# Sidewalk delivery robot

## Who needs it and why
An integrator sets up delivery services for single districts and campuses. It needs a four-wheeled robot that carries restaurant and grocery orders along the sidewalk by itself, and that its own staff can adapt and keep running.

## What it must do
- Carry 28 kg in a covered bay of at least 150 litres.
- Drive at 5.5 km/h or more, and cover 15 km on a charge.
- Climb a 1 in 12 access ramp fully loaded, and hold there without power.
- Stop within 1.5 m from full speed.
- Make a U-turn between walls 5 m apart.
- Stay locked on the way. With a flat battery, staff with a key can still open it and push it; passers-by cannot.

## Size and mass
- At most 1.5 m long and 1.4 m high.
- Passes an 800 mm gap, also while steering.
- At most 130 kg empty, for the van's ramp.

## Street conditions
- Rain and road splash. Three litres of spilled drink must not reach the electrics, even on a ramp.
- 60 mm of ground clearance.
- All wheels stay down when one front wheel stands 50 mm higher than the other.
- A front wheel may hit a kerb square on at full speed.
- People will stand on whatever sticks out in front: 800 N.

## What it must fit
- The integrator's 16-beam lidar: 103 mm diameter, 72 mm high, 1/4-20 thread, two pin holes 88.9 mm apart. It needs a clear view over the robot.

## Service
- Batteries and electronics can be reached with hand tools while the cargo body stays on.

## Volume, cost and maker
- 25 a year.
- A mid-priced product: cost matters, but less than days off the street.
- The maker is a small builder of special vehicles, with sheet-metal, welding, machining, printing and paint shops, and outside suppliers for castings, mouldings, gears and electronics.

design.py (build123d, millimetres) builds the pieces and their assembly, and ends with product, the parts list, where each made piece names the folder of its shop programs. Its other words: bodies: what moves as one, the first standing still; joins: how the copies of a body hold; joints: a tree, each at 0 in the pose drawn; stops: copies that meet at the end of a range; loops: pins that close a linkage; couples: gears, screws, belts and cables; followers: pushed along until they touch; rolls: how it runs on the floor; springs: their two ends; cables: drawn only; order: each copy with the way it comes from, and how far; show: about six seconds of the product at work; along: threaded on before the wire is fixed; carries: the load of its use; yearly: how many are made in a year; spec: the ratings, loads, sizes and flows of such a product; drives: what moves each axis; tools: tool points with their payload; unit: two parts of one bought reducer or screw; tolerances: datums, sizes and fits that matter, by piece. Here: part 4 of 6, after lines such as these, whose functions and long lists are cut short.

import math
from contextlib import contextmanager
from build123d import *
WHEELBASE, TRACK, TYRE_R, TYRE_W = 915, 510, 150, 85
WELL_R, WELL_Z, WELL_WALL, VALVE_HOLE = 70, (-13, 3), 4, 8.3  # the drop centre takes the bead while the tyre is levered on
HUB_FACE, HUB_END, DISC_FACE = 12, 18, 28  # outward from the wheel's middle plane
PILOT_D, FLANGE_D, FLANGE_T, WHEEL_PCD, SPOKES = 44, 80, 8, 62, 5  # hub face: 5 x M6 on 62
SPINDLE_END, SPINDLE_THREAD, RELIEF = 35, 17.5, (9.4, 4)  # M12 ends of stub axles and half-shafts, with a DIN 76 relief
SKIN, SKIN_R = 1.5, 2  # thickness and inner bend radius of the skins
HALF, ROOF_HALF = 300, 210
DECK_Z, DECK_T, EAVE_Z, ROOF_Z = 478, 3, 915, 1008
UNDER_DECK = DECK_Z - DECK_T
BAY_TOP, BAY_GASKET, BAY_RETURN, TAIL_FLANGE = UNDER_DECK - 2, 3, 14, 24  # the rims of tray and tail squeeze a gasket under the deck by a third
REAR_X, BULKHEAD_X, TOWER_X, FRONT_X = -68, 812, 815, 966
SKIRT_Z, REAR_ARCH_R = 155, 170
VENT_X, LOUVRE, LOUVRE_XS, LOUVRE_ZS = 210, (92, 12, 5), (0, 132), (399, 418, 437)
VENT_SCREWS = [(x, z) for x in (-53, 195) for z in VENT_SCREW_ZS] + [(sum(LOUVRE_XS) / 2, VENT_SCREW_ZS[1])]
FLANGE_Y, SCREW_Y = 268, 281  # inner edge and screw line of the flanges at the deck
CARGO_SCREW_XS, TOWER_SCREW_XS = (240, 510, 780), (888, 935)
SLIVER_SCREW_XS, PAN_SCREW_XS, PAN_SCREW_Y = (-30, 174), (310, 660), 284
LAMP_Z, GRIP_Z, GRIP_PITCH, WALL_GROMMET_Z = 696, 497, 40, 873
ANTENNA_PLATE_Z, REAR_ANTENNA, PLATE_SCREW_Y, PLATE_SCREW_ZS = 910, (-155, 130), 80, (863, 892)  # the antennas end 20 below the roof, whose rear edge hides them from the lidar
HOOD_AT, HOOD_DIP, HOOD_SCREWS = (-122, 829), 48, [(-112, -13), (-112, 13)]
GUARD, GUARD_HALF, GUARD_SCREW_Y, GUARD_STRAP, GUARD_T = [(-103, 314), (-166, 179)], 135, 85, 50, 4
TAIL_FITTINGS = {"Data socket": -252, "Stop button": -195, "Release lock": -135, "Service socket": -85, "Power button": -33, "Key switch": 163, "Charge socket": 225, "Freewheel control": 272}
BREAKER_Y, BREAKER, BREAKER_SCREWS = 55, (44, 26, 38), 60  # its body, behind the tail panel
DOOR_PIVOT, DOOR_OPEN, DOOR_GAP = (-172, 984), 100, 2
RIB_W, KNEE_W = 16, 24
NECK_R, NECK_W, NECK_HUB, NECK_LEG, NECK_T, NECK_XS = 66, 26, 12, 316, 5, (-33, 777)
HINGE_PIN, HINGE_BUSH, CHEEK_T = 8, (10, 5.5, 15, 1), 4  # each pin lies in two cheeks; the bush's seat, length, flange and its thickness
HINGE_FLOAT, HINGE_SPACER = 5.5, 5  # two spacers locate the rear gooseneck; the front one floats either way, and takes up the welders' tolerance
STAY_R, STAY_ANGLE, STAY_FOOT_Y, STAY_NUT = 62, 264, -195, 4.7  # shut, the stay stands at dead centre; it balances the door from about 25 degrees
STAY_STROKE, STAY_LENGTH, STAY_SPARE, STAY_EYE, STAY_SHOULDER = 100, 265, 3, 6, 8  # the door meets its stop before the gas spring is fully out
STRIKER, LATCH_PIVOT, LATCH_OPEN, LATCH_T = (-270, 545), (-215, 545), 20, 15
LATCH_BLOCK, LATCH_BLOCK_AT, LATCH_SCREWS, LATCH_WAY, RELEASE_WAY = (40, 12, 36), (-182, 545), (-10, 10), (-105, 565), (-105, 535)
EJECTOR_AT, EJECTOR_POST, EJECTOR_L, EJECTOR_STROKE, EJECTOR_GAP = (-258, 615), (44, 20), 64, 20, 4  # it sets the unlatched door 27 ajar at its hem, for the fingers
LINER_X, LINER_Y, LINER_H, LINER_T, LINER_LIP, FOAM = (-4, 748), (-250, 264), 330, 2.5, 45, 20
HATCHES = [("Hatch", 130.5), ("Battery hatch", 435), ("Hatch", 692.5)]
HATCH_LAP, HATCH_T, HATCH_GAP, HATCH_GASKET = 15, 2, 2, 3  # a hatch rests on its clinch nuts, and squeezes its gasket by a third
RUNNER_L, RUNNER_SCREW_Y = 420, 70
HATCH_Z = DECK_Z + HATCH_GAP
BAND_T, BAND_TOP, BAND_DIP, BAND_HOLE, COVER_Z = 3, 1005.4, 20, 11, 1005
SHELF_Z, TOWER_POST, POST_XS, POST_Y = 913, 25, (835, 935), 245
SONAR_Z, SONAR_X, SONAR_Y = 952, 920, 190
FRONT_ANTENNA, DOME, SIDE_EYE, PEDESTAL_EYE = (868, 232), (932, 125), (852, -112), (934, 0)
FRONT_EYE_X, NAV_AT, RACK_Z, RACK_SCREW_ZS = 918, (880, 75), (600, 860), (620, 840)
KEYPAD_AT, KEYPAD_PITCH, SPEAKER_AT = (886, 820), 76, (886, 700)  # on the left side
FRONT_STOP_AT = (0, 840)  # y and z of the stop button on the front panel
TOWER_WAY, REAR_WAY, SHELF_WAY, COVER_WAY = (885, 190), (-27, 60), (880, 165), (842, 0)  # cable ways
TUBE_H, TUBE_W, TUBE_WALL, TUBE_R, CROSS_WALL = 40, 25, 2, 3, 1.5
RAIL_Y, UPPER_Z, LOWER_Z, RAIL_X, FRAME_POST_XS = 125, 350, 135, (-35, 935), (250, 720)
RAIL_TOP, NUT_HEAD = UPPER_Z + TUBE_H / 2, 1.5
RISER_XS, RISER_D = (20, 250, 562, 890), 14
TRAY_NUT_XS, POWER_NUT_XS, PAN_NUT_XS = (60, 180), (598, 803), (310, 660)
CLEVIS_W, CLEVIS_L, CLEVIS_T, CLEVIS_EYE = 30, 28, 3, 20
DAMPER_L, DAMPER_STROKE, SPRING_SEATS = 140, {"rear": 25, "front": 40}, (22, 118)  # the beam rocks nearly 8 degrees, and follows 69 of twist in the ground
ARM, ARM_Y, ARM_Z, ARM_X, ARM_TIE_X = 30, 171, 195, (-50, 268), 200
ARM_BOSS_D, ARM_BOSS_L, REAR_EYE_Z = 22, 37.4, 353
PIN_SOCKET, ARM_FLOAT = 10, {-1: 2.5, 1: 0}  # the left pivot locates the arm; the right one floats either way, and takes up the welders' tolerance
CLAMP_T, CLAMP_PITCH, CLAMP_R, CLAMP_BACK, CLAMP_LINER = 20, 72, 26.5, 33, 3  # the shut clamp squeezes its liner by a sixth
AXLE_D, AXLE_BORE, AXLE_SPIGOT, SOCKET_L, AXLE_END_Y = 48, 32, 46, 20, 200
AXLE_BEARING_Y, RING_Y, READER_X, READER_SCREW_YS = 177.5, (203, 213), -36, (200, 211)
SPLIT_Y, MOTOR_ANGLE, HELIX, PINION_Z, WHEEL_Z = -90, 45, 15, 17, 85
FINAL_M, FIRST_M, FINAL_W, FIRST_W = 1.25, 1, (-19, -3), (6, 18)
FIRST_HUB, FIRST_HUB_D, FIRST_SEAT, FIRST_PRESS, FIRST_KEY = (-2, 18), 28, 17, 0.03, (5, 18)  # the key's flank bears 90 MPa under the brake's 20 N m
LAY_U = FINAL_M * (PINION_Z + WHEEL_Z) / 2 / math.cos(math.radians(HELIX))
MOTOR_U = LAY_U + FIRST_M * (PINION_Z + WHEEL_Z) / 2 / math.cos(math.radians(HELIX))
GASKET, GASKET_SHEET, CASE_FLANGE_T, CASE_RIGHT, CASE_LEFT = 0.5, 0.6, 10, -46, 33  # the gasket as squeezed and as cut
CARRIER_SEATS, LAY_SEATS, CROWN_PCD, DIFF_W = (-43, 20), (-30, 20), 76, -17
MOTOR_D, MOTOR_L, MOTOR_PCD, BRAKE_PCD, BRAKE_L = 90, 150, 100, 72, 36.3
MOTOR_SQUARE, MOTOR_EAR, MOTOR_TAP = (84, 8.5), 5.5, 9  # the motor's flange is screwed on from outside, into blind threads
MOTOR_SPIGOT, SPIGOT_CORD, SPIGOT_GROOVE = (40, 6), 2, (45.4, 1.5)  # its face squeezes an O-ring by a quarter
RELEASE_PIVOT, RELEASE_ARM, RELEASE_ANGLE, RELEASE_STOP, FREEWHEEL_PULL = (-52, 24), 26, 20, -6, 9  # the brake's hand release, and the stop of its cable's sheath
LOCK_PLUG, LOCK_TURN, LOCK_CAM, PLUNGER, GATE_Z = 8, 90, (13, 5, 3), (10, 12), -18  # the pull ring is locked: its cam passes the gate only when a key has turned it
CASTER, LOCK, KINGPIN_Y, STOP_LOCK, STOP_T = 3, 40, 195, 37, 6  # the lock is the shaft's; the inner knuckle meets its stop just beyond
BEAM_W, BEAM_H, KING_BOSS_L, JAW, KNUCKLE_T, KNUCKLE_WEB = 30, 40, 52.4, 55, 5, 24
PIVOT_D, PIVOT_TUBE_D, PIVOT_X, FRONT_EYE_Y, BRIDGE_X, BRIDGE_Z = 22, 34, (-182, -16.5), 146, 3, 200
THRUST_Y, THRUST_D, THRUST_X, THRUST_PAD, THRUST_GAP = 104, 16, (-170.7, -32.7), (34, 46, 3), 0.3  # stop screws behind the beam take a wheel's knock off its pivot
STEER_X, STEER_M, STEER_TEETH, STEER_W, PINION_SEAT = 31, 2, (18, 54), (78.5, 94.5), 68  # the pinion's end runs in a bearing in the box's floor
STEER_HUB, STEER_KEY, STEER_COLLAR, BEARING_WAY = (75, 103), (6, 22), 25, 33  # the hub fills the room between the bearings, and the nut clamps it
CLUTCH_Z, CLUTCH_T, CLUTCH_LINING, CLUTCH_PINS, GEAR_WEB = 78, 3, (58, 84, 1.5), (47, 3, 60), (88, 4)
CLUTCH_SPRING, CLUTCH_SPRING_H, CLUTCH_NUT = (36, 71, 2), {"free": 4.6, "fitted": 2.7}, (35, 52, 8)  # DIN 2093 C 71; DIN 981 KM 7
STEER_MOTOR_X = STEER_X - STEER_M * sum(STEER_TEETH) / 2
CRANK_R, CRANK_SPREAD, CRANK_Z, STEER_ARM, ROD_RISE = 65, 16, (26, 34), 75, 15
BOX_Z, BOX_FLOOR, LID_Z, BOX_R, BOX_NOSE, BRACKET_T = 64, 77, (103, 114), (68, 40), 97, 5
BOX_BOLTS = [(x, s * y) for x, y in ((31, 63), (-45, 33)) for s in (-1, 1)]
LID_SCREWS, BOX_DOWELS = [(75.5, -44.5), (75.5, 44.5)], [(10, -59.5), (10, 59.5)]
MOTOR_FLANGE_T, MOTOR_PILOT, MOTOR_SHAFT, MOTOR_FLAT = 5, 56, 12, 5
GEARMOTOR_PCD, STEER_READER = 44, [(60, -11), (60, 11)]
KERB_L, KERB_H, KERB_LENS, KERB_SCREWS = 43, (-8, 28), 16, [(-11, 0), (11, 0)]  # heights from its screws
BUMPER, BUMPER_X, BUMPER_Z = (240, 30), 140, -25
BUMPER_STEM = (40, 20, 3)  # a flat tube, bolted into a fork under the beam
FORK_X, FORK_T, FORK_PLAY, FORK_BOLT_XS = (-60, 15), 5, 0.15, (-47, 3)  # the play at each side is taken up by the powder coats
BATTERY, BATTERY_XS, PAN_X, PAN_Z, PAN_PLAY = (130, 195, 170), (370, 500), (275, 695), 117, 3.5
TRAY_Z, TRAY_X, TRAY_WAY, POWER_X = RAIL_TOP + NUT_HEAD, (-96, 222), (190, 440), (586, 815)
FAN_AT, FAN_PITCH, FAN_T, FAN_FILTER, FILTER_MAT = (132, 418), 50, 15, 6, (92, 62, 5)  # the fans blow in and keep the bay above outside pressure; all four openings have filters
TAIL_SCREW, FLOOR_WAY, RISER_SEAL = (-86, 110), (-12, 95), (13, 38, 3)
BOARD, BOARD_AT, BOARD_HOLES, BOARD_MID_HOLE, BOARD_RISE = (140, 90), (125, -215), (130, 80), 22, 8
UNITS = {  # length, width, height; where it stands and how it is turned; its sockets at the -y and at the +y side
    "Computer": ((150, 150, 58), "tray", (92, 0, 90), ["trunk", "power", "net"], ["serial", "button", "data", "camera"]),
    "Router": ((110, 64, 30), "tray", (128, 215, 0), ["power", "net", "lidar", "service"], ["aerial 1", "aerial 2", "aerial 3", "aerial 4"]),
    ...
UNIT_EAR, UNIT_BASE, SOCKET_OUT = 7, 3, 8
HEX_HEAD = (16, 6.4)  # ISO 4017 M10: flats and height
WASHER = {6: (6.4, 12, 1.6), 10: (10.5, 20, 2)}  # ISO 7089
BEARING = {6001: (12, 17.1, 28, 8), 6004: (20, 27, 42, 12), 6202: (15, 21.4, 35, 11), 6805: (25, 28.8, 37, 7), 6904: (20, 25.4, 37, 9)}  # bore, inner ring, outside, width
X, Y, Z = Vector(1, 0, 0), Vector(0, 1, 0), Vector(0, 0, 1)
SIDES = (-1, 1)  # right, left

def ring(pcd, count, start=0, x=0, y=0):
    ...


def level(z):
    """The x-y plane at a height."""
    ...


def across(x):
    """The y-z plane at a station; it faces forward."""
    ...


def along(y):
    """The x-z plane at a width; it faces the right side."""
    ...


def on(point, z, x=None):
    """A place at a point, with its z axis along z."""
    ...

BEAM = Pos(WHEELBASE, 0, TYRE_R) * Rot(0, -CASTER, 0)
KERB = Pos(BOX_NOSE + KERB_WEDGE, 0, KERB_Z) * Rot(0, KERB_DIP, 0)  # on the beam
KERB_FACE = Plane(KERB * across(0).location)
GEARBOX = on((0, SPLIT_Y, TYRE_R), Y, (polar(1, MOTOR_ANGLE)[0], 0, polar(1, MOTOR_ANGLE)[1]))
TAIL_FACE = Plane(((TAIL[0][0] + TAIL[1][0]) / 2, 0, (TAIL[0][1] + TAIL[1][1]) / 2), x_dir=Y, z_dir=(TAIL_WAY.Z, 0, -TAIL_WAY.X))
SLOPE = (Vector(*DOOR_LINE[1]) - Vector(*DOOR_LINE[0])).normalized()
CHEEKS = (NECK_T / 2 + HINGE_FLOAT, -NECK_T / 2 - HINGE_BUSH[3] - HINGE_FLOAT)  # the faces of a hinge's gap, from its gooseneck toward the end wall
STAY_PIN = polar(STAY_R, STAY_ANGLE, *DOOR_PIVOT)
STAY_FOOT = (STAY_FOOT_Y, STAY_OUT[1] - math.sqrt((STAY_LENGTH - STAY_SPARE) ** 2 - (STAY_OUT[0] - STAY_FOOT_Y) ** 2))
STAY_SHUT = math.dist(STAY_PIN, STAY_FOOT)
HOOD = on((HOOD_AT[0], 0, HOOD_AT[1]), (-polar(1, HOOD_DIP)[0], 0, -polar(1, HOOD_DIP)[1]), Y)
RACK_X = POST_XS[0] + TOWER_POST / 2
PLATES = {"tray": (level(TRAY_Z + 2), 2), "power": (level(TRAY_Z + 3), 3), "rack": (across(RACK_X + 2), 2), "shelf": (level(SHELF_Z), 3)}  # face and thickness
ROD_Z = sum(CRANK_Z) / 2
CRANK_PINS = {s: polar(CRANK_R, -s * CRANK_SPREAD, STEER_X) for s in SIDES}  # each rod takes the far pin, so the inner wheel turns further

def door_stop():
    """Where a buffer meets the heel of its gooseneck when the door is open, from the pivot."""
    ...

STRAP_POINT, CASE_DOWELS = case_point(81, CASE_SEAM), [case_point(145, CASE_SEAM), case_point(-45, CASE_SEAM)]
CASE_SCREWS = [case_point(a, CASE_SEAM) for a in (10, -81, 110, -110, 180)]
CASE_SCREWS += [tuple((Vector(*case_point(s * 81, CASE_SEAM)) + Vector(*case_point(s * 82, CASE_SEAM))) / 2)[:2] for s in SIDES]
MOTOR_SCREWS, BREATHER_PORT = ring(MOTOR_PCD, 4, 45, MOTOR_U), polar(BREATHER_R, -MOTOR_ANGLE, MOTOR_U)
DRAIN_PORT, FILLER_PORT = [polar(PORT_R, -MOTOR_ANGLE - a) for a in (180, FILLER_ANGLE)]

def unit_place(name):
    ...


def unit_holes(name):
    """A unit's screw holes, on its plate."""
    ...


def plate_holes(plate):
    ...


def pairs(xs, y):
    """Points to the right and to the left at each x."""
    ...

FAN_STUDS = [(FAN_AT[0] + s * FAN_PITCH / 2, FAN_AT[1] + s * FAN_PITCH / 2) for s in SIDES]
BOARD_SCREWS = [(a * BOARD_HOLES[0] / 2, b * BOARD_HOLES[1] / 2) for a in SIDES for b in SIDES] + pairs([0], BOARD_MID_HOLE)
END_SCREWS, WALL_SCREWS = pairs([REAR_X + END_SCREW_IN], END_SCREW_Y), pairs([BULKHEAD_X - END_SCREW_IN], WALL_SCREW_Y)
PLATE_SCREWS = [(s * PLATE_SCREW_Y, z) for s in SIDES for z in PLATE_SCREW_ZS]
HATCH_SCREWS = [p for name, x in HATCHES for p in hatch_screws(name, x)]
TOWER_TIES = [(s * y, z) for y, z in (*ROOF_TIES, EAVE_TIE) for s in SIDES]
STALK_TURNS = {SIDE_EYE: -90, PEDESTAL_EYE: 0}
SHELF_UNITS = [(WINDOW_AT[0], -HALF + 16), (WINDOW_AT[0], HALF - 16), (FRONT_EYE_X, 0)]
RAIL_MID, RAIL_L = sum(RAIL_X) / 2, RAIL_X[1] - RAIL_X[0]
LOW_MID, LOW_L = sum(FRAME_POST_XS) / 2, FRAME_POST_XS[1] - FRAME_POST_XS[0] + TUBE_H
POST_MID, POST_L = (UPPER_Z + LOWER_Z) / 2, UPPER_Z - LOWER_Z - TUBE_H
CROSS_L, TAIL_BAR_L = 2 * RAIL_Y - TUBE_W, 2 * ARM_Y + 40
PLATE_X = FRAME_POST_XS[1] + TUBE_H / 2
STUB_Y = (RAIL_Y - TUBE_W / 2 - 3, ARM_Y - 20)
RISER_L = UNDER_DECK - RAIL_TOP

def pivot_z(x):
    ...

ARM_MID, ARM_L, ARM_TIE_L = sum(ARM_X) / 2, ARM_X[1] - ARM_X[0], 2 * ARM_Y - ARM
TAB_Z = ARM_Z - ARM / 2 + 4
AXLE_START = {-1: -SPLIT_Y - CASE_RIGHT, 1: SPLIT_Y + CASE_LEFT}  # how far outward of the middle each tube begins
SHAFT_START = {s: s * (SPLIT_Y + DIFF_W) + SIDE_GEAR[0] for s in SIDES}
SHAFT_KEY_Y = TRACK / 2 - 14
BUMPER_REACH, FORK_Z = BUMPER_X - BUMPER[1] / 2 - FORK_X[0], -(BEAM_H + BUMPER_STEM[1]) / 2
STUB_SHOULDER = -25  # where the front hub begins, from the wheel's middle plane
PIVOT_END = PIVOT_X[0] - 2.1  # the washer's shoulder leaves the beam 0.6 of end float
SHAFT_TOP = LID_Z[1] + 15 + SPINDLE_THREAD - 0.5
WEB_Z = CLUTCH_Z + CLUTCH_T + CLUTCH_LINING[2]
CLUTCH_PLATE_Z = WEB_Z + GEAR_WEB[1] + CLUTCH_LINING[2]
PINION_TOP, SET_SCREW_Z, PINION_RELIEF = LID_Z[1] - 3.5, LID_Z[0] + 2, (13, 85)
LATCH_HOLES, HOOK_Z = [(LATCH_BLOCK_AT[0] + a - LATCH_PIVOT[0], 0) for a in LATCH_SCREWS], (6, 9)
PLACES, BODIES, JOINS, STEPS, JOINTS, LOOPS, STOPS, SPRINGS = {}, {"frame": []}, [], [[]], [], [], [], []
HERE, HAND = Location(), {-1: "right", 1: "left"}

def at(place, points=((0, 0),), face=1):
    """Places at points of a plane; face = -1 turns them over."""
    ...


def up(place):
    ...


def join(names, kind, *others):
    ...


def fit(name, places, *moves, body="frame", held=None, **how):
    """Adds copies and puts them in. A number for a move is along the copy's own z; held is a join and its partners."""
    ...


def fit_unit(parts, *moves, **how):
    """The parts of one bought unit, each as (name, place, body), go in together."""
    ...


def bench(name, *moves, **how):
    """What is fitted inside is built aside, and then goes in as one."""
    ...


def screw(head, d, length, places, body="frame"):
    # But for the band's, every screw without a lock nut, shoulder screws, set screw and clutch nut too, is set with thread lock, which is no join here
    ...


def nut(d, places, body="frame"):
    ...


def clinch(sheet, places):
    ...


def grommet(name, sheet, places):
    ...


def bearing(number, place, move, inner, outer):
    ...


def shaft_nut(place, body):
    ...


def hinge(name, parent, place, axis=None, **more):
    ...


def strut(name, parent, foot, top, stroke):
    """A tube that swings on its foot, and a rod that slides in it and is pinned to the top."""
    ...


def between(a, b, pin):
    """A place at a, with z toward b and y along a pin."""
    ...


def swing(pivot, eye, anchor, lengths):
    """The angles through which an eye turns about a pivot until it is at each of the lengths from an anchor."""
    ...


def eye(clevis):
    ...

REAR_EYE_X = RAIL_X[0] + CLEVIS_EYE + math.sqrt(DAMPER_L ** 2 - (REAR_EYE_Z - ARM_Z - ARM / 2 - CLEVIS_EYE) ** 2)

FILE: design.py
BRIDGE_EYE_Y = FRONT_EYE_Y - math.sqrt(DAMPER_L ** 2 - (BRIDGE_Z - TUBE_H / 2 - BEAM_H / 2 - 2 * CLEVIS_EYE) ** 2)
CLEVISES = {  # lower, upper
    **{("rear", s): (on((REAR_EYE_X, s * ARM_Y, ARM_Z + ARM / 2), Z, X * s), on((RAIL_X[0], s * ARM_Y, REAR_EYE_Z), X, Z * -s)) for s in SIDES},
    **{("front", s): (BEAM * on((0, s * FRONT_EYE_Y, BEAM_H / 2), Z, -Y), BEAM * on((0, s * BRIDGE_EYE_Y, BRIDGE_Z - TUBE_H / 2), -Z, Y)) for s in SIDES}}
WHEELS = {**{("rear", s): on((0, s * TRACK / 2, TYRE_R), Y * s, X) for s in SIDES}, **{("front", s): BEAM * on((0, s * TRACK / 2, 0), Y * s, X) for s in SIDES}}
AHEAD, RISE = Plane(BEAM).x_dir, up(BEAM)
LAYSHAFT, MOTOR = GEARBOX * Pos(LAY_U, 0), GEARBOX * Pos(MOTOR_U, 0, CASE_LEFT)
BRAKE_LEVER = MOTOR * Pos(0, RELEASE_PIVOT[0], MOTOR_L + RELEASE_PIVOT[1])
GEARMOTOR = BEAM * on((STEER_MOTOR_X, 0, LID_Z[1] + MOTOR_FLANGE_T), -Z, X)
READERS = {s: Pos(READER_X, s * sum(READER_SCREW_YS) / 2, TAB_Z) for s in SIDES}
BATTERIES = [Pos(x, 0, PAN_Z) * Rot(0, 0, 180 * k) for k, x in enumerate(BATTERY_XS)]
BOARD_PLACE = Pos(*BOARD_AT, TRAY_Z + 2 + BOARD_RISE)
FANS = {s: on((FAN_AT[0], s * (HALF - SKIN - 2), FAN_AT[1]), Y * -s, X) for s in SIDES}
LATCHES = {"rear latch": on((REAR_X + SKIN + LATCH_BLOCK[2], *LATCH_PIVOT), X, Y), "front latch": on((BULKHEAD_X - SKIN - LATCH_BLOCK[2] - LATCH_T, *LATCH_PIVOT), X, Y)}
EJECTOR = on((NECK_XS[0], SKIN - HALF + RIB_W + EJECTOR_GAP, EJECTOR_AT[1]), -Y, X)
DOOR_STOP = tuple(a + b for a, b in zip(DOOR_PIVOT, door_stop()))
KEYPAD, SPEAKER = on((KEYPAD_AT[0], HALF, KEYPAD_AT[1]), Y, -X), on((SPEAKER_AT[0], HALF - SKIN, SPEAKER_AT[1]), -Y, X)
SONARS = [on((SONAR_X, -HALF, SONAR_Z), -Y), *[on((FRONT_X + BAND_T, s * SONAR_Y, SONAR_Z), X) for s in SIDES], on((SONAR_X, HALF, SONAR_Z), Y)]
DEPTH_CAMERAS = [Pos(*p, SHELF_Z) * Rot(0, 0, turn) for p, turn in zip(SHELF_UNITS, (180, 0))]
STALKS = [Pos(*eye, COVER_Z) * Rot(0, 0, turn) for eye, turn in STALK_TURNS.items()]
FRONT_AERIALS, DOMES = [at(level(COVER_Z), pairs(p[:1], p[1])) for p in (FRONT_ANTENNA, DOME)]
REAR_AERIALS = at(level(ANTENNA_PLATE_Z), pairs(REAR_ANTENNA[:1], REAR_ANTENNA[1]))
BREAKER_PLACE, FREEWHEEL = [TAIL_FACE.location * Pos(y, 0) for y in (BREAKER_Y, TAIL_FITTINGS["Freewheel control"])]
LAMP = on((REAR_X, 0, LAMP_Z), -X)
FRONT_STOP = on((FRONT_X, *FRONT_STOP_AT), X, Y)


def build_frame():
    """MIG welded in a jig."""
    (x0, x1), lower = FRAME_POST_XS, {}
    lower[-1] = fit("Lower rail", Pos(LOW_MID, -RAIL_Y, LOWER_Z))
    cross = fit("Cross member", on((x0, 0, LOWER_Z), Z, Y), Y * 60, held=("weld", lower[-1]))
    lower[1] = fit("Lower rail", Pos(LOW_MID, RAIL_Y, LOWER_Z), Y * 60, held=("weld", cross))
    posts, upper = {}, {}
    for s in SIDES:
        posts[s] = [fit(name, on((x, s * RAIL_Y, POST_MID), -X, Z), Z * 60, held=("weld", lower[s])) for name, x in (("Rear post", x0), ("Front post", x1))]
        fit("Pivot stub", on((x0, s * (STUB_Y[0] - ARM_FLOAT[s]), ARM_Z), Y * s), 60, held=("weld", posts[s][0]))
        upper[s] = fit("Upper rail", Pos(RAIL_MID, s * RAIL_Y, UPPER_Z), Z * 60, held=("weld", *posts[s]))
    _, cross, bridge = fit("Cross member", [on((x0, 0, UPPER_Z), Z, Y), on((x1, 0, UPPER_Z), Z, Y), BEAM * on((BRIDGE_X, 0, BRIDGE_Z), Z, Y)], Z * 60, held=("weld", *upper.values()))
    tail = fit("Tail bar", on((RAIL_X[0] - TUBE_W / 2, 0, UPPER_Z), Z, Y), X * -60, held=("weld", *upper.values()))
    plate = fit("Bulkhead", HERE, X * 60, held=("weld", posts[-1][1], posts[1][1]))
    tube = fit("Pivot tube", BEAM * on((PIVOT_X[0], 0, 0), X), 60, held=("weld", plate))
    fit("Gusset", HERE, Y * 60, held=("weld", plate, tube, cross))
    for s in SIDES:
        brace = fit("Brace", Pos(PLATE_X + 4.1, 0, pivot_z(PLATE_X + 4.1)) * Rot(0, -CASTER, 0) * Rot(90 - 90 * s, 0, 0), Y * s * 60, held=("weld", plate, tube))
        fit("Thrust post", BEAM * on((THRUST_X[0], s * THRUST_Y, 0), X), 60, held=("weld", plate, brace))
        fit("Riser", at(level(RAIL_TOP), [(x, s * RAIL_Y) for x in RISER_XS]), 60, held=("weld", upper[s]))
        fit("Clevis", CLEVISES["rear", s][1], 60, held=("weld", tail))
        fit("Clevis", CLEVISES["front", s][1], 60, held=("weld", bridge))
    for s in SIDES:
        fit("Rivet nut M6", at(level(RAIL_TOP), [(x, s * RAIL_Y) for x in TRAY_NUT_XS + POWER_NUT_XS]), 20, held=("crimp", upper[s]))
        fit("Rivet nut M6", at(level(LOWER_Z + TUBE_H / 2), [(x, s * RAIL_Y) for x in PAN_NUT_XS]), 20, held=("crimp", lower[s]))
        fit("Rivet nut M6", on((RAIL_X[0] - TUBE_W, s * GUARD_SCREW_Y, UPPER_Z), -X), 20, held=("crimp", tail))
        fit("Tube plug", on((RAIL_X[1], s * RAIL_Y, UPPER_Z), X, Y), 20, held=("press", upper[s]))
        fit("Tube plug", on((LOW_MID - LOW_L / 2, s * RAIL_Y, LOWER_Z), -X, Y), 20, held=("press", lower[s]))
        fit("Tube plug", on((RAIL_X[0] - TUBE_W / 2, s * TAIL_BAR_L / 2, UPPER_Z), Y * s, X), 20, held=("press", tail))
        stop = lambda x: BEAM * on((x, s * THRUST_Y, 0), X)
        with bench(HAND[s] + " thrust screw", AHEAD * 30):  # set to its gap when the axle is in
            fit("Thrust screw", stop(-BEAM_W / 2 - THRUST_PAD[2] - THRUST_GAP - HEX_HEAD[1]))
            fit("Jam nut M10", stop(THRUST_X[1]), -25)
    fit("Pivot bush", BEAM * on((PIVOT_X[1], 0, 0), X), 30, held=("press", tube))
    fit("Pivot bush", BEAM * on((PIVOT_X[0], 0, 0), -X), 30, held=("press", tube))


def helix_lead(module, count):
    return math.pi * module * count / math.sin(math.radians(HELIX))


def build_transaxle():
    arm, right, case_at = "swing arm", Y * -1, lambda u, z: GEARBOX * Pos(u, 0, z)
    tubes = {s: on((0, s * AXLE_START[s], TYRE_R), Y * s, X) for s in SIDES}
    case = fit("Motor case", GEARBOX, body=arm)
    fit("Left axle tube", tubes[1], 40, body=arm, held=("press", case))
    fit("Dowel 4x12", at(case_at(0, -6), CASE_DOWELS), -20, body=arm, held=("press", case))
    bearing(6001, case_at(LAY_U, LAY_SEATS[1]), right * 40, "layshaft", arm)
    bearing(6805, case_at(0, CARRIER_SEATS[1]), right * 40, "differential", arm)
    with bench("layshaft", right * 50):
        fit("Layshaft", LAYSHAFT, body="layshaft")
        fit("Key 5x18", LAYSHAFT * on((FIRST_SEAT / 2 - 3, 0, sum(FIRST_HUB) / 2), X, Z), 20, body="layshaft")
        fit("First gear", LAYSHAFT, 40, body="layshaft", held=("press", "Layshaft-1"))
        fit("Layshaft shim", case_at(LAY_U, FIRST_W[1]), 20, body="layshaft")
    with bench("differential", right * 70, lead=helix_lead(FINAL_M, WHEEL_Z), at=GEARBOX.position):
        fit_unit([("Differential carrier", GEARBOX, "differential"), *[("Side gear", on((0, SPLIT_Y + DIFF_W, TYRE_R), Y * s, X), f"rear {HAND[s]} wheel") for s in SIDES]])
        fit("Final gear", GEARBOX, -50, body="differential")
        screw("Cap", 5, 16, at(case_at(0, FINAL_W[0] + 5), ring(CROWN_PCD, 6), -1), "differential")
    bearing(6001, case_at(LAY_U, LAY_SEATS[0]), right * 30, "layshaft", arm)
    bearing(6805, case_at(0, CARRIER_SEATS[0]), right * 30, "differential", arm)
    fit("Case gasket", case_at(0, -(GASKET + GASKET_SHEET) / 2), -60, body=arm)
    with bench("gear case", right * 60):
        cover = fit("Gear case", GEARBOX, body=arm)
        fit("Right axle tube", tubes[-1], 40, body=arm, held=("press", cover))
    screw("Cap", 5, 20, at(case_at(0, -CASE_FLANGE_T), CASE_SCREWS, -1), arm)
    fit("Breather", at(case_at(0, -CASE_FLANGE_T), [BREATHER_PORT], -1), 20, body=arm)
    fit("Motor O-ring", MOTOR * Pos(0, 0, -SPIGOT_GROOVE[1] / 2), 20, body=arm)
    fit_unit([("Motor stator", MOTOR, arm), ("Motor armature", MOTOR, "rotor")], Y * 50, lead=helix_lead(FIRST_M, PINION_Z), at=MOTOR.position)
    screw("Cap", 5, 16, at(case_at(0, CASE_LEFT + MOTOR_SQUARE[1]), MOTOR_SCREWS), arm)
    tail = MOTOR * Pos(0, 0, MOTOR_L)
    fit("Key 4x16", tail * on((3, 0, 10), X, Z), 20, body="rotor")
    with bench("brake", Y * 40):
        brake, *_ = fit_unit([("Brake body", tail, arm), ("Brake plate", tail, arm), ("Brake disc", tail, "rotor"), ("Brake lever", BRAKE_LEVER, "brake release")])
        fit("Brake dust ring", tail, -30, body=arm, held=("press", brake))
        fit("Brake plug", tail * Pos(0, 0, BRAKE_L), 15, body=arm, held=("press", brake))
    screw("Cap", 4, 45, at(tail * Pos(0, 0, BRAKE_L), ring(BRAKE_PCD, 3, 90)), arm)
    hinge("brake release", arm, BRAKE_LEVER, Plane(MOTOR).x_dir, range=[0, RELEASE_ANGLE])
    for s in SIDES:
        wheel, out = f"rear {HAND[s]} wheel", lambda y: on((0, s * y, TYRE_R), Y * s, X)
        fit("Clamp liner", out(ARM_Y - CLAMP_T / 2), 60, body=arm)
        fit(f"{HAND[s].title()} half-shaft", out(SHAFT_START[s]), AXLE_END_Y - SHAFT_START[s] + 10, body=wheel)
        bearing(6004, out(AXLE_BEARING_Y), Y * s * 130, wheel, arm)
        fit("Circlip", out(AXLE_BEARING_Y + BEARING[6004][3]), 120, body=arm)
        fit("Seal sleeve", out(AXLE_BEARING_Y + BEARING[6004][3]), 120, body=wheel)
        fit("Shaft seal", out(AXLE_END_Y - 7), 120, body=arm, held=("press", f"{HAND[s].title()} axle tube-1"))
        fit("Wheel encoder ring", out(RING_Y[0]), 100, body=wheel)
        fit("Key 6x32", out(SHAFT_KEY_Y) * on((6.5, 0, 0), X, Z), 20, body=wheel)
        fit("Rear hub", WHEELS["rear", s], 90, body=wheel)
        shaft_nut(out(TRACK / 2 + HUB_END), wheel)
        hinge(wheel, arm, WHEELS["rear", s], Y)
    fit("Port plug", at(case_at(0, CASE_LEFT), [DRAIN_PORT, FILLER_PORT]), 20, body=arm)  # the lubricant goes in before the filler's plug
    for name, place in (("differential", GEARBOX), ("layshaft", LAYSHAFT), ("rotor", MOTOR)):
        hinge(name, arm, place)

def build_rear_axle():
    arm, pivot = "swing arm", FRAME_POST_XS[0]
    with bench("rear axle", Z * -320):
        tie = fit("Arm tie", on((ARM_TIE_X, 0, ARM_Z), Z, Y), body=arm)
        fit("Torque strap", HERE, X * -40, body=arm, held=("weld", tie))
        for s in SIDES:
            tube = fit("Swing arm", Pos(ARM_MID, s * ARM_Y, ARM_Z), Y * s * 40, body=arm, held=("weld", tie))
            fit("Arm boss", on((pivot, s * (ARM_Y - ARM_BOSS_L / 2), ARM_Z), Y * s), 50, body=arm, held=("weld", tube))
            fit("Saddle", on((0, s * ARM_Y + CLAMP_T / 2, TYRE_R), -Y, X), Z * -40, body=arm, held=("weld", tube))
            fit("Reader tab", on((READER_X, s * (ARM_Y + ARM / 2), TAB_Z), Z, X * s), Y * s * 40, body=arm, held=("weld", tube))
            fit("Clevis", CLEVISES["rear", s][0], 40, body=arm, held=("weld", tube))
        for k, s in enumerate(SIDES):
            for end in SIDES:
                fit("Bush", on((pivot, s * ARM_Y + end * ARM_BOSS_L / 2, ARM_Z), Y * end), 20, body=arm, held=("press", f"Arm boss-{k + 1}"))
        with bench("transaxle", Y * 6, Z * -250):
            build_transaxle()
        for k, s in enumerate(SIDES):
            fit("Axle cap", on((0, s * ARM_Y - CLAMP_T / 2, TYRE_R), Y, X), Z * -60, body=arm, held=("clamp", f"Clamp liner-{k + 1}"))
            screw("Cap", 8, 45, at(level(TYRE_R - CLAMP_BACK), ring(CLAMP_PITCH, 2, 0, 0, s * ARM_Y), -1), arm)
            fit("Wheel reader", READERS[s], X * -40, body=arm)
            screw("Button", 4, 10, at(level(TAB_Z + 3), [(READER_X, s * y) for y in READER_SCREW_YS]), arm)
        screw("Cap", 6, 25, at(GEARBOX * Pos(0, 0, -CASE_FLANGE_T - 4), [STRAP_POINT], -1), arm)
    for s, name in zip(SIDES, ("Long pivot screw", "Pivot screw")):
        fit(name, on((pivot, s * (STUB_Y[1] - ARM_FLOAT[s] - PIN_SOCKET), ARM_Z), Y * s), 80)
    low, high = [tuple(eye(c)) for c in CLEVISES["rear", 1]]
    long, short = swing((pivot, ARM_Y, ARM_Z), low, high, [DAMPER_L + s * DAMPER_STROKE["rear"] / 2 for s in (1, -1)])
    hinge(arm, "frame", Pos(pivot, 0, ARM_Z), Y, range=[round(-long, 2), round(-short, 2)], holds_by="load")  # the ground moves it against its springs, between the dampers' end stops


def build_knuckle(s):
    body, wheel, hub_at = f"{HAND[s]} knuckle", f"front {HAND[s]} wheel", WHEELS["front", s]
    kingpin, width = BEAM * Pos(0, s * KINGPIN_Y), BEARING[6202][3]
    with bench(body, Y * s * 60):
        knuckle = fit(body.capitalize(), kingpin, body=body)
        fit("Stub axle", hub_at, 30, body=body, held=("weld", knuckle))
        with bench(wheel + " hub", Y * s * 80):
            hub = fit("Front hub", hub_at, body=wheel)
            _, inside = bearing(6202, hub_at * Pos(0, 0, STUB_SHOULDER), Y * s * -30, body, wheel)
            fit("Hub spacer", hub_at * Pos(0, 0, STUB_SHOULDER + width), 50, body=body)
            _, outside = bearing(6202, hub_at * Pos(0, 0, HUB_END - width), Y * s * 30, body, wheel)
            join([inside, outside], "press", hub)
        shaft_nut(hub_at * Pos(0, 0, HUB_END), body)
    under = kingpin * Pos(0, 0, -JAW / 2 - KNUCKLE_T)
    fit("Kingpin", under, 90, body=body)
    fit("Washer M10", at(under, face=-1), 20, body=body)
    nut(10, at(under * Pos(0, 0, -WASHER[10][2]), face=-1), body)
    nut(8, rod_bolt(rod_ends(s)[1], s, "Knuckle spacer", 35, body) * on((0, 0, -ROD_RISE - KNUCKLE_T / 2), -Z), body)
    hinge(body, "beam", kingpin)
    hinge(wheel, body, hub_at, Y)


def rod_ends(s):
    """The right rod lies over the crank and its arm, the left one under them."""
    return [(BEAM * Pos(*p, ROD_Z - s * ROD_RISE)).position for p in (CRANK_PINS[s], (STEER_ARM, s * KINGPIN_Y))]


def rod_bolt(end, s, spacer, length, body):
    outward = on(end, RISE * -s, AHEAD)
    fit(spacer, outward * on((0, 0, -6), -Z), AHEAD * 40, body=body)
    screw("Cap", 8, length, outward * Pos(0, 0, 6), body)
    return outward


def build_tie_rod(s):
    body, knuckle, ends = f"{HAND[s]} tie rod", f"{HAND[s]} knuckle", rod_ends(s)
    eyes = [between(a, 2 * a - b, RISE) for a, b in (ends, ends[::-1])]
    with bench(body, AHEAD * 80):
        fit("Tie rod", between((ends[0] + ends[1]) / 2, ends[1], RISE), body=body)
        for place, carrier in zip(eyes, ("steering", knuckle)):
            fit("Jam nut M8", place * Pos(0, 0, -40), 30, body=body)
            fit_unit([("Rod end", place, body), ("Rod end ball", place, carrier)], up(place) * 30)
    rod_bolt(ends[0], s, "Crank spacer", 25, "steering")
    hinge(body, "steering", Pos(ends[0]), RISE)
    LOOPS.append({"between": [body, knuckle], "at": ends[1], "axis": RISE})


def build_clutch(place):
    body, height, seat = "steering", lambda z: place * Pos(0, 0, z), CLUTCH_PLATE_Z + CLUTCH_T
    hub = fit("Clutch hub", place, body=body)
    fit("Dowel 4x12", at(height(CLUTCH_Z + 1), ring(*CLUTCH_PINS)), 40, body=body, held=("press", hub))
    for name, z in (("Clutch lining", CLUTCH_Z + CLUTCH_T), ("Steering gear", 0), ("Clutch lining", WEB_Z + GEAR_WEB[1]), ("Clutch plate", CLUTCH_PLATE_Z),
                    ("Clutch spring", seat), ("Clutch nut", seat + CLUTCH_SPRING_H["fitted"])):
        fit(name, height(z), 40, body=body)


def build_front_axle():
    body, shaft_at, height = "beam", BEAM * Pos(STEER_X, 0), lambda z: BEAM * Pos(0, 0, z)
    with bench("front axle", AHEAD * 260):
        beam = fit("Beam", BEAM * on((0, 0, 0), Z, Y), body=body)
        bosses_ = fit("Kingpin boss", at(height(-KING_BOSS_L / 2), pairs([0], KINGPIN_Y)), 60, body=body, held=("weld", beam))
        fit("Pivot shaft", BEAM * on((BEAM_W / 2, 0, 0), -X), 40, body=body, held=("weld", beam))
        fit("Steering bracket", BEAM, 40, body=body, held=("weld", beam))
        fit("Clevis", [CLEVISES["front", s][0] for s in SIDES], 40, body=body, held=("weld", beam))
        cheek_y = (BUMPER_STEM[0] + FORK_T) / 2 + FORK_PLAY
        fit("Fork cheek", [BEAM * on((0, s * cheek_y + FORK_T / 2, FORK_Z), -Y, X) for s in SIDES], RISE * -40, body=body, held=("weld", beam))
        for s, boss in zip(SIDES, bosses_):
            fit("Lock stop", at(BEAM, [(0, s * KINGPIN_Y)], s), AHEAD * -40, body=body, held=("weld", beam))
            fit("Thrust pad", BEAM * on((-BEAM_W / 2, s * THRUST_Y, 0), -X, Y), 30, body=body, held=("weld", beam))
            for end in SIDES:
                fit("Bush", at(height(end * KING_BOSS_L / 2), [(0, s * KINGPIN_Y)], end), 20, body=body, held=("press", boss))
        box = fit("Steering box", BEAM, 60, body=body)
        fit("Dowel 4x12", at(height(LID_Z[0] - 6), BOX_DOWELS), 20, body=body, held=("press", box))
        join(bearing(6904, shaft_at * Pos(0, 0, BOX_Z + 2), RISE * 50, "steering", body)[1:], "press", box)
        join(bearing(6904, BEAM * Pos(STEER_MOTOR_X, 0, PINION_SEAT), RISE * 50, "steering pinion", body)[1:], "press", box)
        with bench("steering shaft", RISE * -180):
            crank = fit("Crank", shaft_at * Pos(0, 0, CRANK_Z[0]), body="steering")
            fit("Steering shaft", shaft_at, 20, body="steering", held=("weld", crank))
            for s in SIDES:
                build_tie_rod(s)
        fit("Key 6x22", shaft_at * on((6.5, 0, sum(STEER_HUB) / 2), X, Z), AHEAD * 5, RISE * 80, body="steering")
        with bench("slip clutch", RISE * 80):
            build_clutch(shaft_at)
        with bench("steering lid", RISE * 60):
            lid = fit("Steering lid", BEAM, body=body)
            join(bearing(6904, shaft_at * Pos(0, 0, LID_Z[0]), RISE * -30, "steering", body)[1:], "press", lid)
        screw("Cap", 5, 55, at(height(LID_Z[1]), BOX_BOLTS[:2]), body)
        screw("Cap", 5, 25, at(height(LID_Z[1]), LID_SCREWS), body)
        fit("Steering encoder ring", shaft_at, 50, body="steering")
        shaft_nut(shaft_at * Pos(0, 0, SHAFT_TOP - SPINDLE_THREAD + 0.5), "steering")
        fit("Steering reader", height(LID_Z[1]) * Pos(STEER_READER[0][0], 0), 40, body=body)
        screw("Cap", 4, 25, at(height(LID_Z[1] + 14), STEER_READER), body)
        fit("Kerb wedge", BEAM, AHEAD * 40, body=body)
        fit("Kerb sensor", BEAM * KERB, AHEAD * 40, body=body)
        screw("Cap", 4, 50, at(BEAM * KERB_FACE.offset(KERB_L - 5).location, KERB_SCREWS), body)
        with bench("bumper", RISE * -60):
            bar = fit("Bumper", BEAM * on((BUMPER_X, 0, BUMPER_Z), Z, Y), body=body)
            fit("Bumper stem", height(FORK_Z) * Pos(FORK_X[0] + BUMPER_REACH / 2, 0), AHEAD * -30, body=body, held=("weld", bar))
            for s in SIDES:
                fit("Bumper plug", BEAM * on((BUMPER_X, s * BUMPER[0] / 2, BUMPER_Z), Y * s, X), 20, body=body, held=("press", bar))
        heads, nuts = [[BEAM * on((x, s * (cheek_y + FORK_T / 2), FORK_Z), Y * s, X) for x in FORK_BOLT_XS] for s in SIDES]
        screw("Cap", 8, 65, heads, body)
        nut(8, nuts, body)
        for s in SIDES:
            build_knuckle(s)
    end = BEAM * on((PIVOT_END, 0, 0), -X)
    fit("Washer M16", end, 35, body=body)
    nut(16, end * Pos(0, 0, 3), body)
    mesh = Rot(0, 0, 180 / STEER_TEETH[0])
    pinion = BEAM * Pos(STEER_MOTOR_X, 0) * mesh
    with bench("steering motor", RISE * 50, AHEAD * -20, RISE * 260):
        fit_unit([("Gearmotor body", GEARMOTOR, body), ("Gearmotor shaft", GEARMOTOR * mesh.inverse(), "steering pinion")])
        fit("Motor flange", height(LID_Z[1]) * Pos(STEER_MOTOR_X, 0), -50, body=body)
        screw("Cap", 5, 14, at(GEARMOTOR * Pos(0, 0, MOTOR_FLANGE_T), ring(GEARMOTOR_PCD, 4, 45)), body)
        fit("Steering pinion", pinion, -40, body="steering pinion")
        fit("Set screw M5x8", pinion * on((13, 0, SET_SCREW_Z), X), 30, body="steering pinion")
    screw("Cap", 5, 60, at(height(LID_Z[1] + MOTOR_FLANGE_T), BOX_BOLTS[2:]), body)
    low, high = [tuple(eye(c)) for c in CLEVISES["front", 1]]
    rock = round(min(map(abs, swing(tuple(BEAM.position), low, high, [DAMPER_L + s * DAMPER_STROKE["front"] / 2 for s in SIDES]))), 2)
    hinge(body, "frame", BEAM, AHEAD, range=[-rock, rock], holds_by="load")  # the ground rocks it against its springs
    hinge("steering", body, shaft_at, range=[-LOCK, LOCK])
    hinge("steering pinion", body, pinion)


def build_suspension():
    for (end, s), (low, high) in CLEVISES.items():
        name, (parent, unit) = f"{end} {HAND[s]} damper", {"rear": ("swing arm", "Damper"), "front": ("beam", "Front damper")}[end]
        place, rod = between(eye(low), eye(high), Plane(low).y_dir), name + " rod"
        if end == "rear":
            free, swung = up(place).cross(-Y) * 40, {}
        else:
            free, swung = up(place).rotate(Axis((0, 0, 0), AHEAD), 25 * s) * -32, {"turn": {"at": eye(high), "axis": AHEAD, "angle": 25 * s}}
        with bench(name, free, Y * s * 250, **swung):
            tube, piston = fit_unit([(unit + " tube", place, name), (unit + " rod", place, rod)])
            spring = fit(f"{end.title()} spring", place * Pos(0, 0, SPRING_SEATS[0]), 120, body=name)
            fit("Damper head", place, 30, body=rod)
        for clevis, body in ((low, parent), (high, "frame")):
            pin = lambda y, way: clevis * on((0, y, CLEVIS_EYE), way)
            fit("Damper screw", pin(-CLEVIS_W / 2, Y), 45, body=body)
            fit("Washer M6", pin(-CLEVIS_W / 2, -Y), 12, body=body)
            fit("Lock nut M6", pin(-CLEVIS_W / 2 - WASHER[6][2], -Y), 9.7, body=body)
        strut(name, parent, place, ("frame", eye(high)), [s * DAMPER_STROKE[end] / 2 for s in SIDES])
        STOPS.extend({"joint": rod, "at": s * DAMPER_STROKE[end] / 2, "between": [piston, tube]} for s in SIDES)
        SPRINGS.append({"copy": spring, **{key: [body, (place * Pos(0, 0, z)).position] for key, body, z in zip(("from", "to"), (name, rod), SPRING_SEATS)}})


def build_wheels():
    for (end, s), place in WHEELS.items():
        body = f"{end} {HAND[s]} wheel"
        with bench(body, Y * s * 100):
            rim = fit("Rim", place, body=body)
            seat = place * on((0.25 + WELL_WALL - WELL_R, 0, sum(WELL_Z) / 2), -X, Z)
            fit("Tyre valve", seat, up(seat) * -12, up(place) * -70, body=body)
            fit("Jam nut M8", seat * Pos(0, 0, WELL_WALL + 0.25), 25, body=body)
            fit("Tyre", place, 100, body=body, held=("press", rim))  # its beads are levered over the lip, and the air presses them home
        screw("Button", 6, 25, at(place * Pos(0, 0, DISC_FACE), ring(WHEEL_PCD, SPOKES)), body)
        fit("Hub cap", place * Pos(0, 0, DISC_FACE), 25, body=body, held=("snap", rim))


def fit_units(plate, sheet):
    """Clinch nuts under a plate, and the electrical units on it."""
    face, t = PLATES[plate]
    clinch(sheet, at(face.offset(-t), plate_holes(plate), -1))
    for name in [name for name in UNITS if UNITS[name][1] == plate]:
        fit(name, unit_place(name), 120)
        screw("Button", 4, 8, at(face.offset(UNIT_BASE), unit_holes(name)))


def build_electrics():
    wing = LOWER_Z + TUBE_H / 2 + NUT_HEAD + 2
    with bench("battery pan", Z * 50, Y * -620):
        pan = fit("Battery pan", HERE)
        clinch(pan, at(level(wing), pairs(PAN_SCREW_XS, PAN_SCREW_Y)))
    screw("Button", 6, 20, at(level(wing), pairs(PAN_NUT_XS, RAIL_Y)))
    batteries = [fit("Battery", place, 400) for place in BATTERIES]
    fit("Battery strap", HERE, held=("tie", pan, *batteries), in_place="threaded")
    with bench("power plate", Z * 150):
        fit_units("power", fit("Power plate", HERE))
    screw("Button", 6, 20, at(PLATES["power"][0], pairs(POWER_NUT_XS, RAIL_Y)))
    with bench("electronics tray", Z * 150):
        tray = fit("Electronics tray", HERE)
        clinch(tray, at(PLATES["tray"][0], pairs(TAIL_SCREW[:1], TAIL_SCREW[1]) + pairs(SLIVER_SCREW_XS, SCREW_Y)))
        fit("Standoff M3x10", at(Pos(*BOARD_AT, TRAY_Z), BOARD_SCREWS), -15, held=("press", tray))
        for s in SIDES:
            clinch(tray, at(along(s * (HALF - SKIN - 2)), VENT_SCREWS, s))
            fit("Stud M4x30", at(along(s * (HALF - SKIN)), FAN_STUDS, s), -30, held=("press", tray))
            fit("Filter mat", on((LOUVRE_XS[0], s * (HALF - SKIN - 2), LOUVRE_ZS[1]), Y * -s, X), 20, held=("glue", tray))
            fit("Fan", FANS[s], 30)
            fit("Fan guard", FANS[s] * Pos(0, 0, FAN_T), 20)
            nut(4, at(along(s * (HALF - SKIN - 2 - FAN_T - FAN_FILTER)), FAN_STUDS, s))
        grommet("Tray grommet", tray, at(across(TRAY_X[1]), [(s * TRAY_WAY[0], TRAY_WAY[1]) for s in SIDES]))
        grommet("Floor grommet", tray, at(PLATES["tray"][0], [FLOOR_WAY]))
        fit_units("tray", tray)
        fit("Control board", BOARD_PLACE, 120)
        screw("Button", 3, 6, at(BOARD_PLACE * Pos(0, 0, 1.6), BOARD_SCREWS))
    screw("Button", 6, 20, at(PLATES["tray"][0], pairs(TRAY_NUT_XS, RAIL_Y)))
    fit("Riser seal", at(PLATES["tray"][0], pairs(RISER_XS[:1], RAIL_Y)), RISER_L + 10, held=("glue", tray))


def build_lower_body():
    for s in SIDES:
        fit(HAND[s].title() + " skirt", HERE, Y * s * 80)
        screw("Button", 4, 8, at(level(TRAY_Z - SKIN), [(x, s * SCREW_Y) for x in SLIVER_SCREW_XS], -1))
        screw("Button", 4, 8, at(level(SKIRT_Z), [(x, s * PAN_SCREW_Y) for x in PAN_SCREW_XS], -1))
    with bench("tail", X * -100):
        tail = fit("Tail panel", HERE)
        clinch(tail, at(level(BAY_TOP), END_SCREWS))
        for name, y in TAIL_FITTINGS.items():
            place = TAIL_FACE.location * Pos(y, 0)
            moving = {"Stop button": [("Stop button head", place, "frame")], "Freewheel control": [("Freewheel ring", place, "freewheel"), ("Freewheel lock", place, "freewheel lock")]}.get(name, [])
            fit_unit([(name, place, "frame"), *moving], TAIL_FACE.z_dir * 50)
            fit("Panel nut M22", place * on((0, 0, -SKIN), -Z, X), 45)
        clinch(tail, at(BREAKER_PLACE * Pos(0, 0, -SKIN), ring(BREAKER_SCREWS, 2), -1))
        fit("Breaker", BREAKER_PLACE, 60)
        screw("Button", 4, 8, at(BREAKER_PLACE * Pos(0, 0, UNIT_BASE), ring(BREAKER_SCREWS, 2)))
    control = ["Freewheel ring-1", "Freewheel control-1"]  # a detent holds it out
    JOINTS.append({"name": "freewheel", "type": "slide", "on": "frame", "moves": "freewheel", "at": FREEWHEEL.position, "axis": TAIL_FACE.z_dir, "range": [0, FREEWHEEL_PULL], "holds_by": control,
                   "after": {"freewheel lock": LOCK_TURN}})
    hinge("freewheel lock", "freewheel", FREEWHEEL, range=[0, LOCK_TURN], holds_by=["Freewheel lock-1", control[0]])  # by its tumblers, which aren't drawn
    STOPS.extend({"joint": "freewheel", "at": end, "between": control} for end in (0, FREEWHEEL_PULL))
    screw("Button", 4, 8, at(level(TRAY_Z - SKIN), pairs(TAIL_SCREW[:1], TAIL_SCREW[1]), -1))
    for s in SIDES:
        fit(HAND[s].title() + " vent panel", HERE, Y * s * 40)
        screw("Button", 4, 8, at(along(s * HALF), VENT_SCREWS, -s))
    fit("Rear guard", HERE, X * -100)
    screw("Button", 6, 20, at(across(RAIL_X[0] - TUBE_W - NUT_HEAD - GUARD_T), [(s * GUARD_SCREW_Y, UPPER_Z) for s in SIDES], -1))
    with bench("deck", Z * 60):
        deck = fit("Deck", HERE)
        fit("Bay gasket", HERE, -20, held=("glue", deck))
        grommet("Deck grommet", deck, at(level(DECK_Z), pairs(TOWER_WAY[:1], TOWER_WAY[1])))
        grommet("Rear deck grommet", deck, at(level(DECK_Z), [REAR_WAY]))
        clinch(deck, at(level(DECK_Z), HATCH_SCREWS))
        rack_screws = [(s * POST_Y, z) for s in SIDES for z in RACK_SCREW_ZS]
        for x in POST_XS:
            fit("Tower post", at(level(DECK_Z), pairs([x], POST_Y)), 30)
            screw("Button", 5, 16, at(level(UNDER_DECK), pairs([x], POST_Y), -1))
            if x == POST_XS[0]:
                for y, z in rack_screws:
                    fit("Slot nut M5", on((RACK_X - 2, y, z), X, Z), Z * (SHELF_Z + 10 - z))
                with bench("rack", X * 60):
                    fit_units("rack", fit("Rack plate", HERE))
                screw("Button", 5, 8, at(PLATES["rack"][0], rack_screws))
    screw("Button", 8, 16, at(level(DECK_Z), pairs(RISER_XS, RAIL_Y)))
    hatches, runners = [], []
    for k, (name, x) in enumerate(HATCHES):
        with bench(f"hatch {k + 1}", Z * 40):
            hatches.append(fit(name, Pos(x, 0, HATCH_Z)))
            fit(name + " gasket", Pos(x, 0, HATCH_Z - HATCH_GASKET), -20, held=("glue", hatches[-1]))
            runners.append(fit("Runner", Pos(x, 0, HATCH_Z + HATCH_T), 30))
            fit("Tapping screw", at(level(HATCH_Z), pairs([x], RUNNER_SCREW_Y), -1), 20)
    screw("Button", 4, 8, at(level(HATCH_Z + HATCH_T), HATCH_SCREWS))
    with bench("liner", Z * 60):
        liner = fit("Liner", HERE, held=("rests", *runners))
        fit("Liner end", [Pos(LINER_X[0], 0), Pos(LINER_X[1] - LINER_T, 0)], Z * LINER_H, held=("weld", liner))
        join([fit("Floor foam", HERE, -30, held=("glue", liner))], "rests", *hatches)


def stem_nuts(places, t):
    for place in places:
        fit("Stem nut M12", place * on((0, 0, -t), -Z, X), 20)


def lining(y, way):
    return on((sum(LINER_X) / 2, y, (DECK_Z + EAVE_Z + 10) / 2), way, X)


def beside_neck(s, out, point=DOOR_PIVOT, way=1):
    """A place that far from the rear (s = -1) or front gooseneck toward its end wall; way = -1 turns its z away from the wall."""
    return on((NECK_XS[s > 0] + s * out, *point), X * s * way)


def build_cargo_shell():
    """TIG welded, then powder coated and fitted out."""
    hood = fit("Cargo hood", HERE)
    for name, x, s in zip(("Hinge strap", "Hinge lug"), NECK_XS, SIDES):
        for plate, out in ((name, CHEEKS[0] + CHEEK_T / 2), ("Hinge cheek", CHEEKS[1] - CHEEK_T / 2)):
            fit(plate, across(x + s * out - CHEEK_T / 2).location * Pos(*DOOR_PIVOT), Z * -40, held=("weld", hood))
    with bench("rear wall", X * -60):
        rear = fit("Rear wall", HERE)
        fit("Stay post", on((REAR_X + SKIN, *STAY_FOOT), X), 20, held=("weld", rear, "Hinge strap-1"))
        fit("Stop post", on((REAR_X + SKIN, *DOOR_STOP), X), 20, held=("weld", rear, "Hinge strap-1"))
        fit("Latch block", on((REAR_X + SKIN, *LATCH_BLOCK_AT), X, Y), 30, held=("weld", rear))
        fit("Ejector post", on((REAR_X + SKIN, *EJECTOR_AT), -Y, X), X * 30, held=("weld", rear))
    with bench("front wall", X * 60):
        front = fit("Front wall", HERE)
        fit("Stop post", on((BULKHEAD_X - SKIN, *DOOR_STOP), -X), 20, held=("weld", front, "Hinge lug-1"))
        fit("Latch block", on((BULKHEAD_X - SKIN, *LATCH_BLOCK_AT), -X, Y), 30, held=("weld", front))
    join([rear, front], "weld", hood)
    jamb = fit("Door frame", HERE, Y * -100, held=("weld", rear, front, hood))
    for s, sheet in zip(SIDES, (jamb, hood)):
        clinch(sheet, at(level(DECK_Z + SKIN), [(x, s * SCREW_Y) for x in CARGO_SCREW_XS]))
    clinch(front, at(level(DECK_Z + SKIN), WALL_SCREWS))
    fit("Clinch nut M4", at(across(BULKHEAD_X - SKIN), TOWER_TIES, -1), 8, Z * -120, X * -100, held=("press", front))  # two lie behind the hinge lug; all are drawn in from outside
    clinch(rear, at(across(REAR_X + SKIN), PLATE_SCREWS))
    grommet("Wall grommet", front, at(across(BULKHEAD_X), [LATCH_WAY]))
    grommet("Wall grommet", rear, at(across(REAR_X), [(0, WALL_GROMMET_Z)], -1))
    fit("Lamp", LAMP, 25)
    stem_nuts([LAMP], SKIN)
    fit("Grip", on((REAR_X, 0, GRIP_Z), -X, Y), 20)
    fit("Tapping screw", at(across(REAR_X + SKIN), ring(GRIP_PITCH, 2, 0, 0, GRIP_Z)), 60)
    ejector = fit_unit([("Ejector body", EJECTOR, "frame"), ("Ejector pin", EJECTOR, "ejector")], Y * 50)
    fit("Stem nut M12", on((NECK_XS[0], EJECTOR_AT[0] + EJECTOR_POST[1] / 2, EJECTOR_AT[1]), Y, X), 45, X * 80)
    JOINTS.append({"name": "ejector", "type": "slide", "on": "frame", "moves": "ejector", "at": EJECTOR.position, "axis": up(EJECTOR), "range": [-1, EJECTOR_STROKE]})
    STOPS.extend({"joint": "ejector", "at": end, "between": ejector[::-1]} for end in (-1, EJECTOR_STROKE))
    fit("Tower seal", HERE, X * 20, held=("glue", front))
    fit("Tie spacer", at(across(BULKHEAD_X), TOWER_TIES), 20, held=("glue", front))
    fit("Roof foam", on((sum(LINER_X) / 2, 0, ROOF_Z - SKIN), -Z, X), 60, held=("glue", hood))
    fit("Wall foam", lining(HALF - SKIN, -Y), 60, held=("glue", hood))
    fit("Door seal", HERE, Y * -40, held=("glue", jamb))
    with bench("rear sensors", X * -60):
        fit("Antenna plate", HERE)
        fit("Aerial", REAR_AERIALS, 25)
        fit("Aerial collar", [place * on((0, 0, -3), -Z, X) for place in REAR_AERIALS], 25)
        mount = fit("Camera hood", HERE, Z * -30)
        fit("Tapping screw", at(level(ANTENNA_PLATE_Z), HOOD_SCREWS), 20)
        fit("Rear camera", HOOD, 75, held=("glue", mount))
    screw("Button", 4, 8, at(across(REAR_X - 3), PLATE_SCREWS, -1))

def hang_door():
    inside = lambda s, point: beside_neck(s, -NECK_T / 2, point, -1)
    with bench("door", Vector(0, SLOPE.X, SLOPE.Y) * 25, Y * -200):
        door = fit("Door", HERE, body="door")
        necks = fit("Gooseneck", [across(x - NECK_T / 2).location * Pos(*DOOR_PIVOT) for x in NECK_XS], Vector(0, 60, -30), body="door", held=("weld", door))
        for s, neck in zip(SIDES, necks):
            fit("Hinge bush", inside(s, DOOR_PIVOT), 15, body="door", held=("press", neck))
            fit("Striker", inside(s, STRIKER), 20, body="door")
            fit("Jam nut M6", beside_neck(s, NECK_T / 2, STRIKER), 10, Y * 40, body="door")
        fit("Wall foam", lining(SKIN - HALF, Y), 60, body="door", held=("glue", door))
        ends = [lining(SKIN - HALF + FOAM / 2, Y) * Pos(s * (LINER_X[1] - LINER_X[0] - FOAM) / 2, 0) * Rot(0, 0, 90) for s in SIDES]
        closers = fit("Door closer", ends, 60, body="door", held=("glue", door))
        fit("Door skin", HERE, Y * 60, body="door", held=("glue", door, *closers))
    fit("Hinge spacer", [beside_neck(-1, out) for out in (CHEEKS[0] - HINGE_SPACER, CHEEKS[1])], Y * 60)
    for s, neck in zip(SIDES, necks):
        outside = CHEEKS[0] + CHEEK_T
        fit("Hinge screw", beside_neck(s, outside, way=-1), 45)
        fit("Washer M6", beside_neck(s, outside), 12, Y * 80, Z * -100, X * -s * 100)
        fit("Lock nut M6", beside_neck(s, outside + WASHER[6][2]), 10, Y * 80, Z * -100, X * -s * 100)
        post = beside_neck(s, CHEEKS[0], DOOR_STOP, -1)
        with bench(f"door stop {neck[-1]}", X * -s * 70, Y * 100):
            fit("Stop screw", post)
            STOPS.append({"joint": "door", "at": DOOR_OPEN, "between": [neck, fit("Door buffer", post, -40)]})
    foot, pin = [Vector(NECK_XS[0] + STAY_NUT + (NECK_T + STAY_SHOULDER) / 2, *p) for p in (STAY_FOOT, STAY_PIN)]
    stay, shoulder = between(pin, foot, X), lambda point: inside(-1, point) * Pos(0, 0, STAY_NUT)  # rod down
    tube, rod = fit_unit([("Stay tube", stay, "stay"), ("Stay rod", stay, "stay rod")], X * 40)
    fit("Nut M5", inside(-1, STAY_PIN), Y * 60, X * 40, body="door")
    fit("Stay screw", shoulder(STAY_FOOT), 30)
    fit("Stay screw", shoulder(STAY_PIN), 30, body="door")
    for s, (name, place) in zip(SIDES, LATCHES.items()):
        fit_unit([("Latch case", place, "frame"), ("Latch hook", place, name)], Z * 18, Y * 60, X * -s * 40)
        screw("Cap", 5, 25, at(place * Pos(0, 0, LATCH_T * (s < 0)), LATCH_HOLES, -s))
        hinge(name, "frame", place, -X, range=[0, LATCH_OPEN])
    hinge("door", "frame", Pos(sum(NECK_XS) / 2, *DOOR_PIVOT), -X, range=[0, DOOR_OPEN], after={name: LATCH_OPEN for name in LATCHES}, holds_by=[tube, rod])
    out = round(STAY_LENGTH - STAY_SHUT, 2)
    strut("stay", "door", stay, ("frame", foot), [out - STAY_STROKE, out])


def build_cargo_box():
    with bench("cargo box", Z * 560):
        build_cargo_shell()
        hang_door()
    screw("Button", 4, 10, at(level(UNDER_DECK - SKIN), pairs(CARGO_SCREW_XS, SCREW_Y), -1))
    screw("Button", 4, 8, at(level(UNDER_DECK), WALL_SCREWS, -1))
    ajar = {name: [0, -600, 0] for name in BODIES["door"]}
    fit("Button screw M4x10", at(level(DECK_Z + SKIN), END_SCREWS), Z * 380, X * 150, Y * -450, aside=ajar)  # through the open door
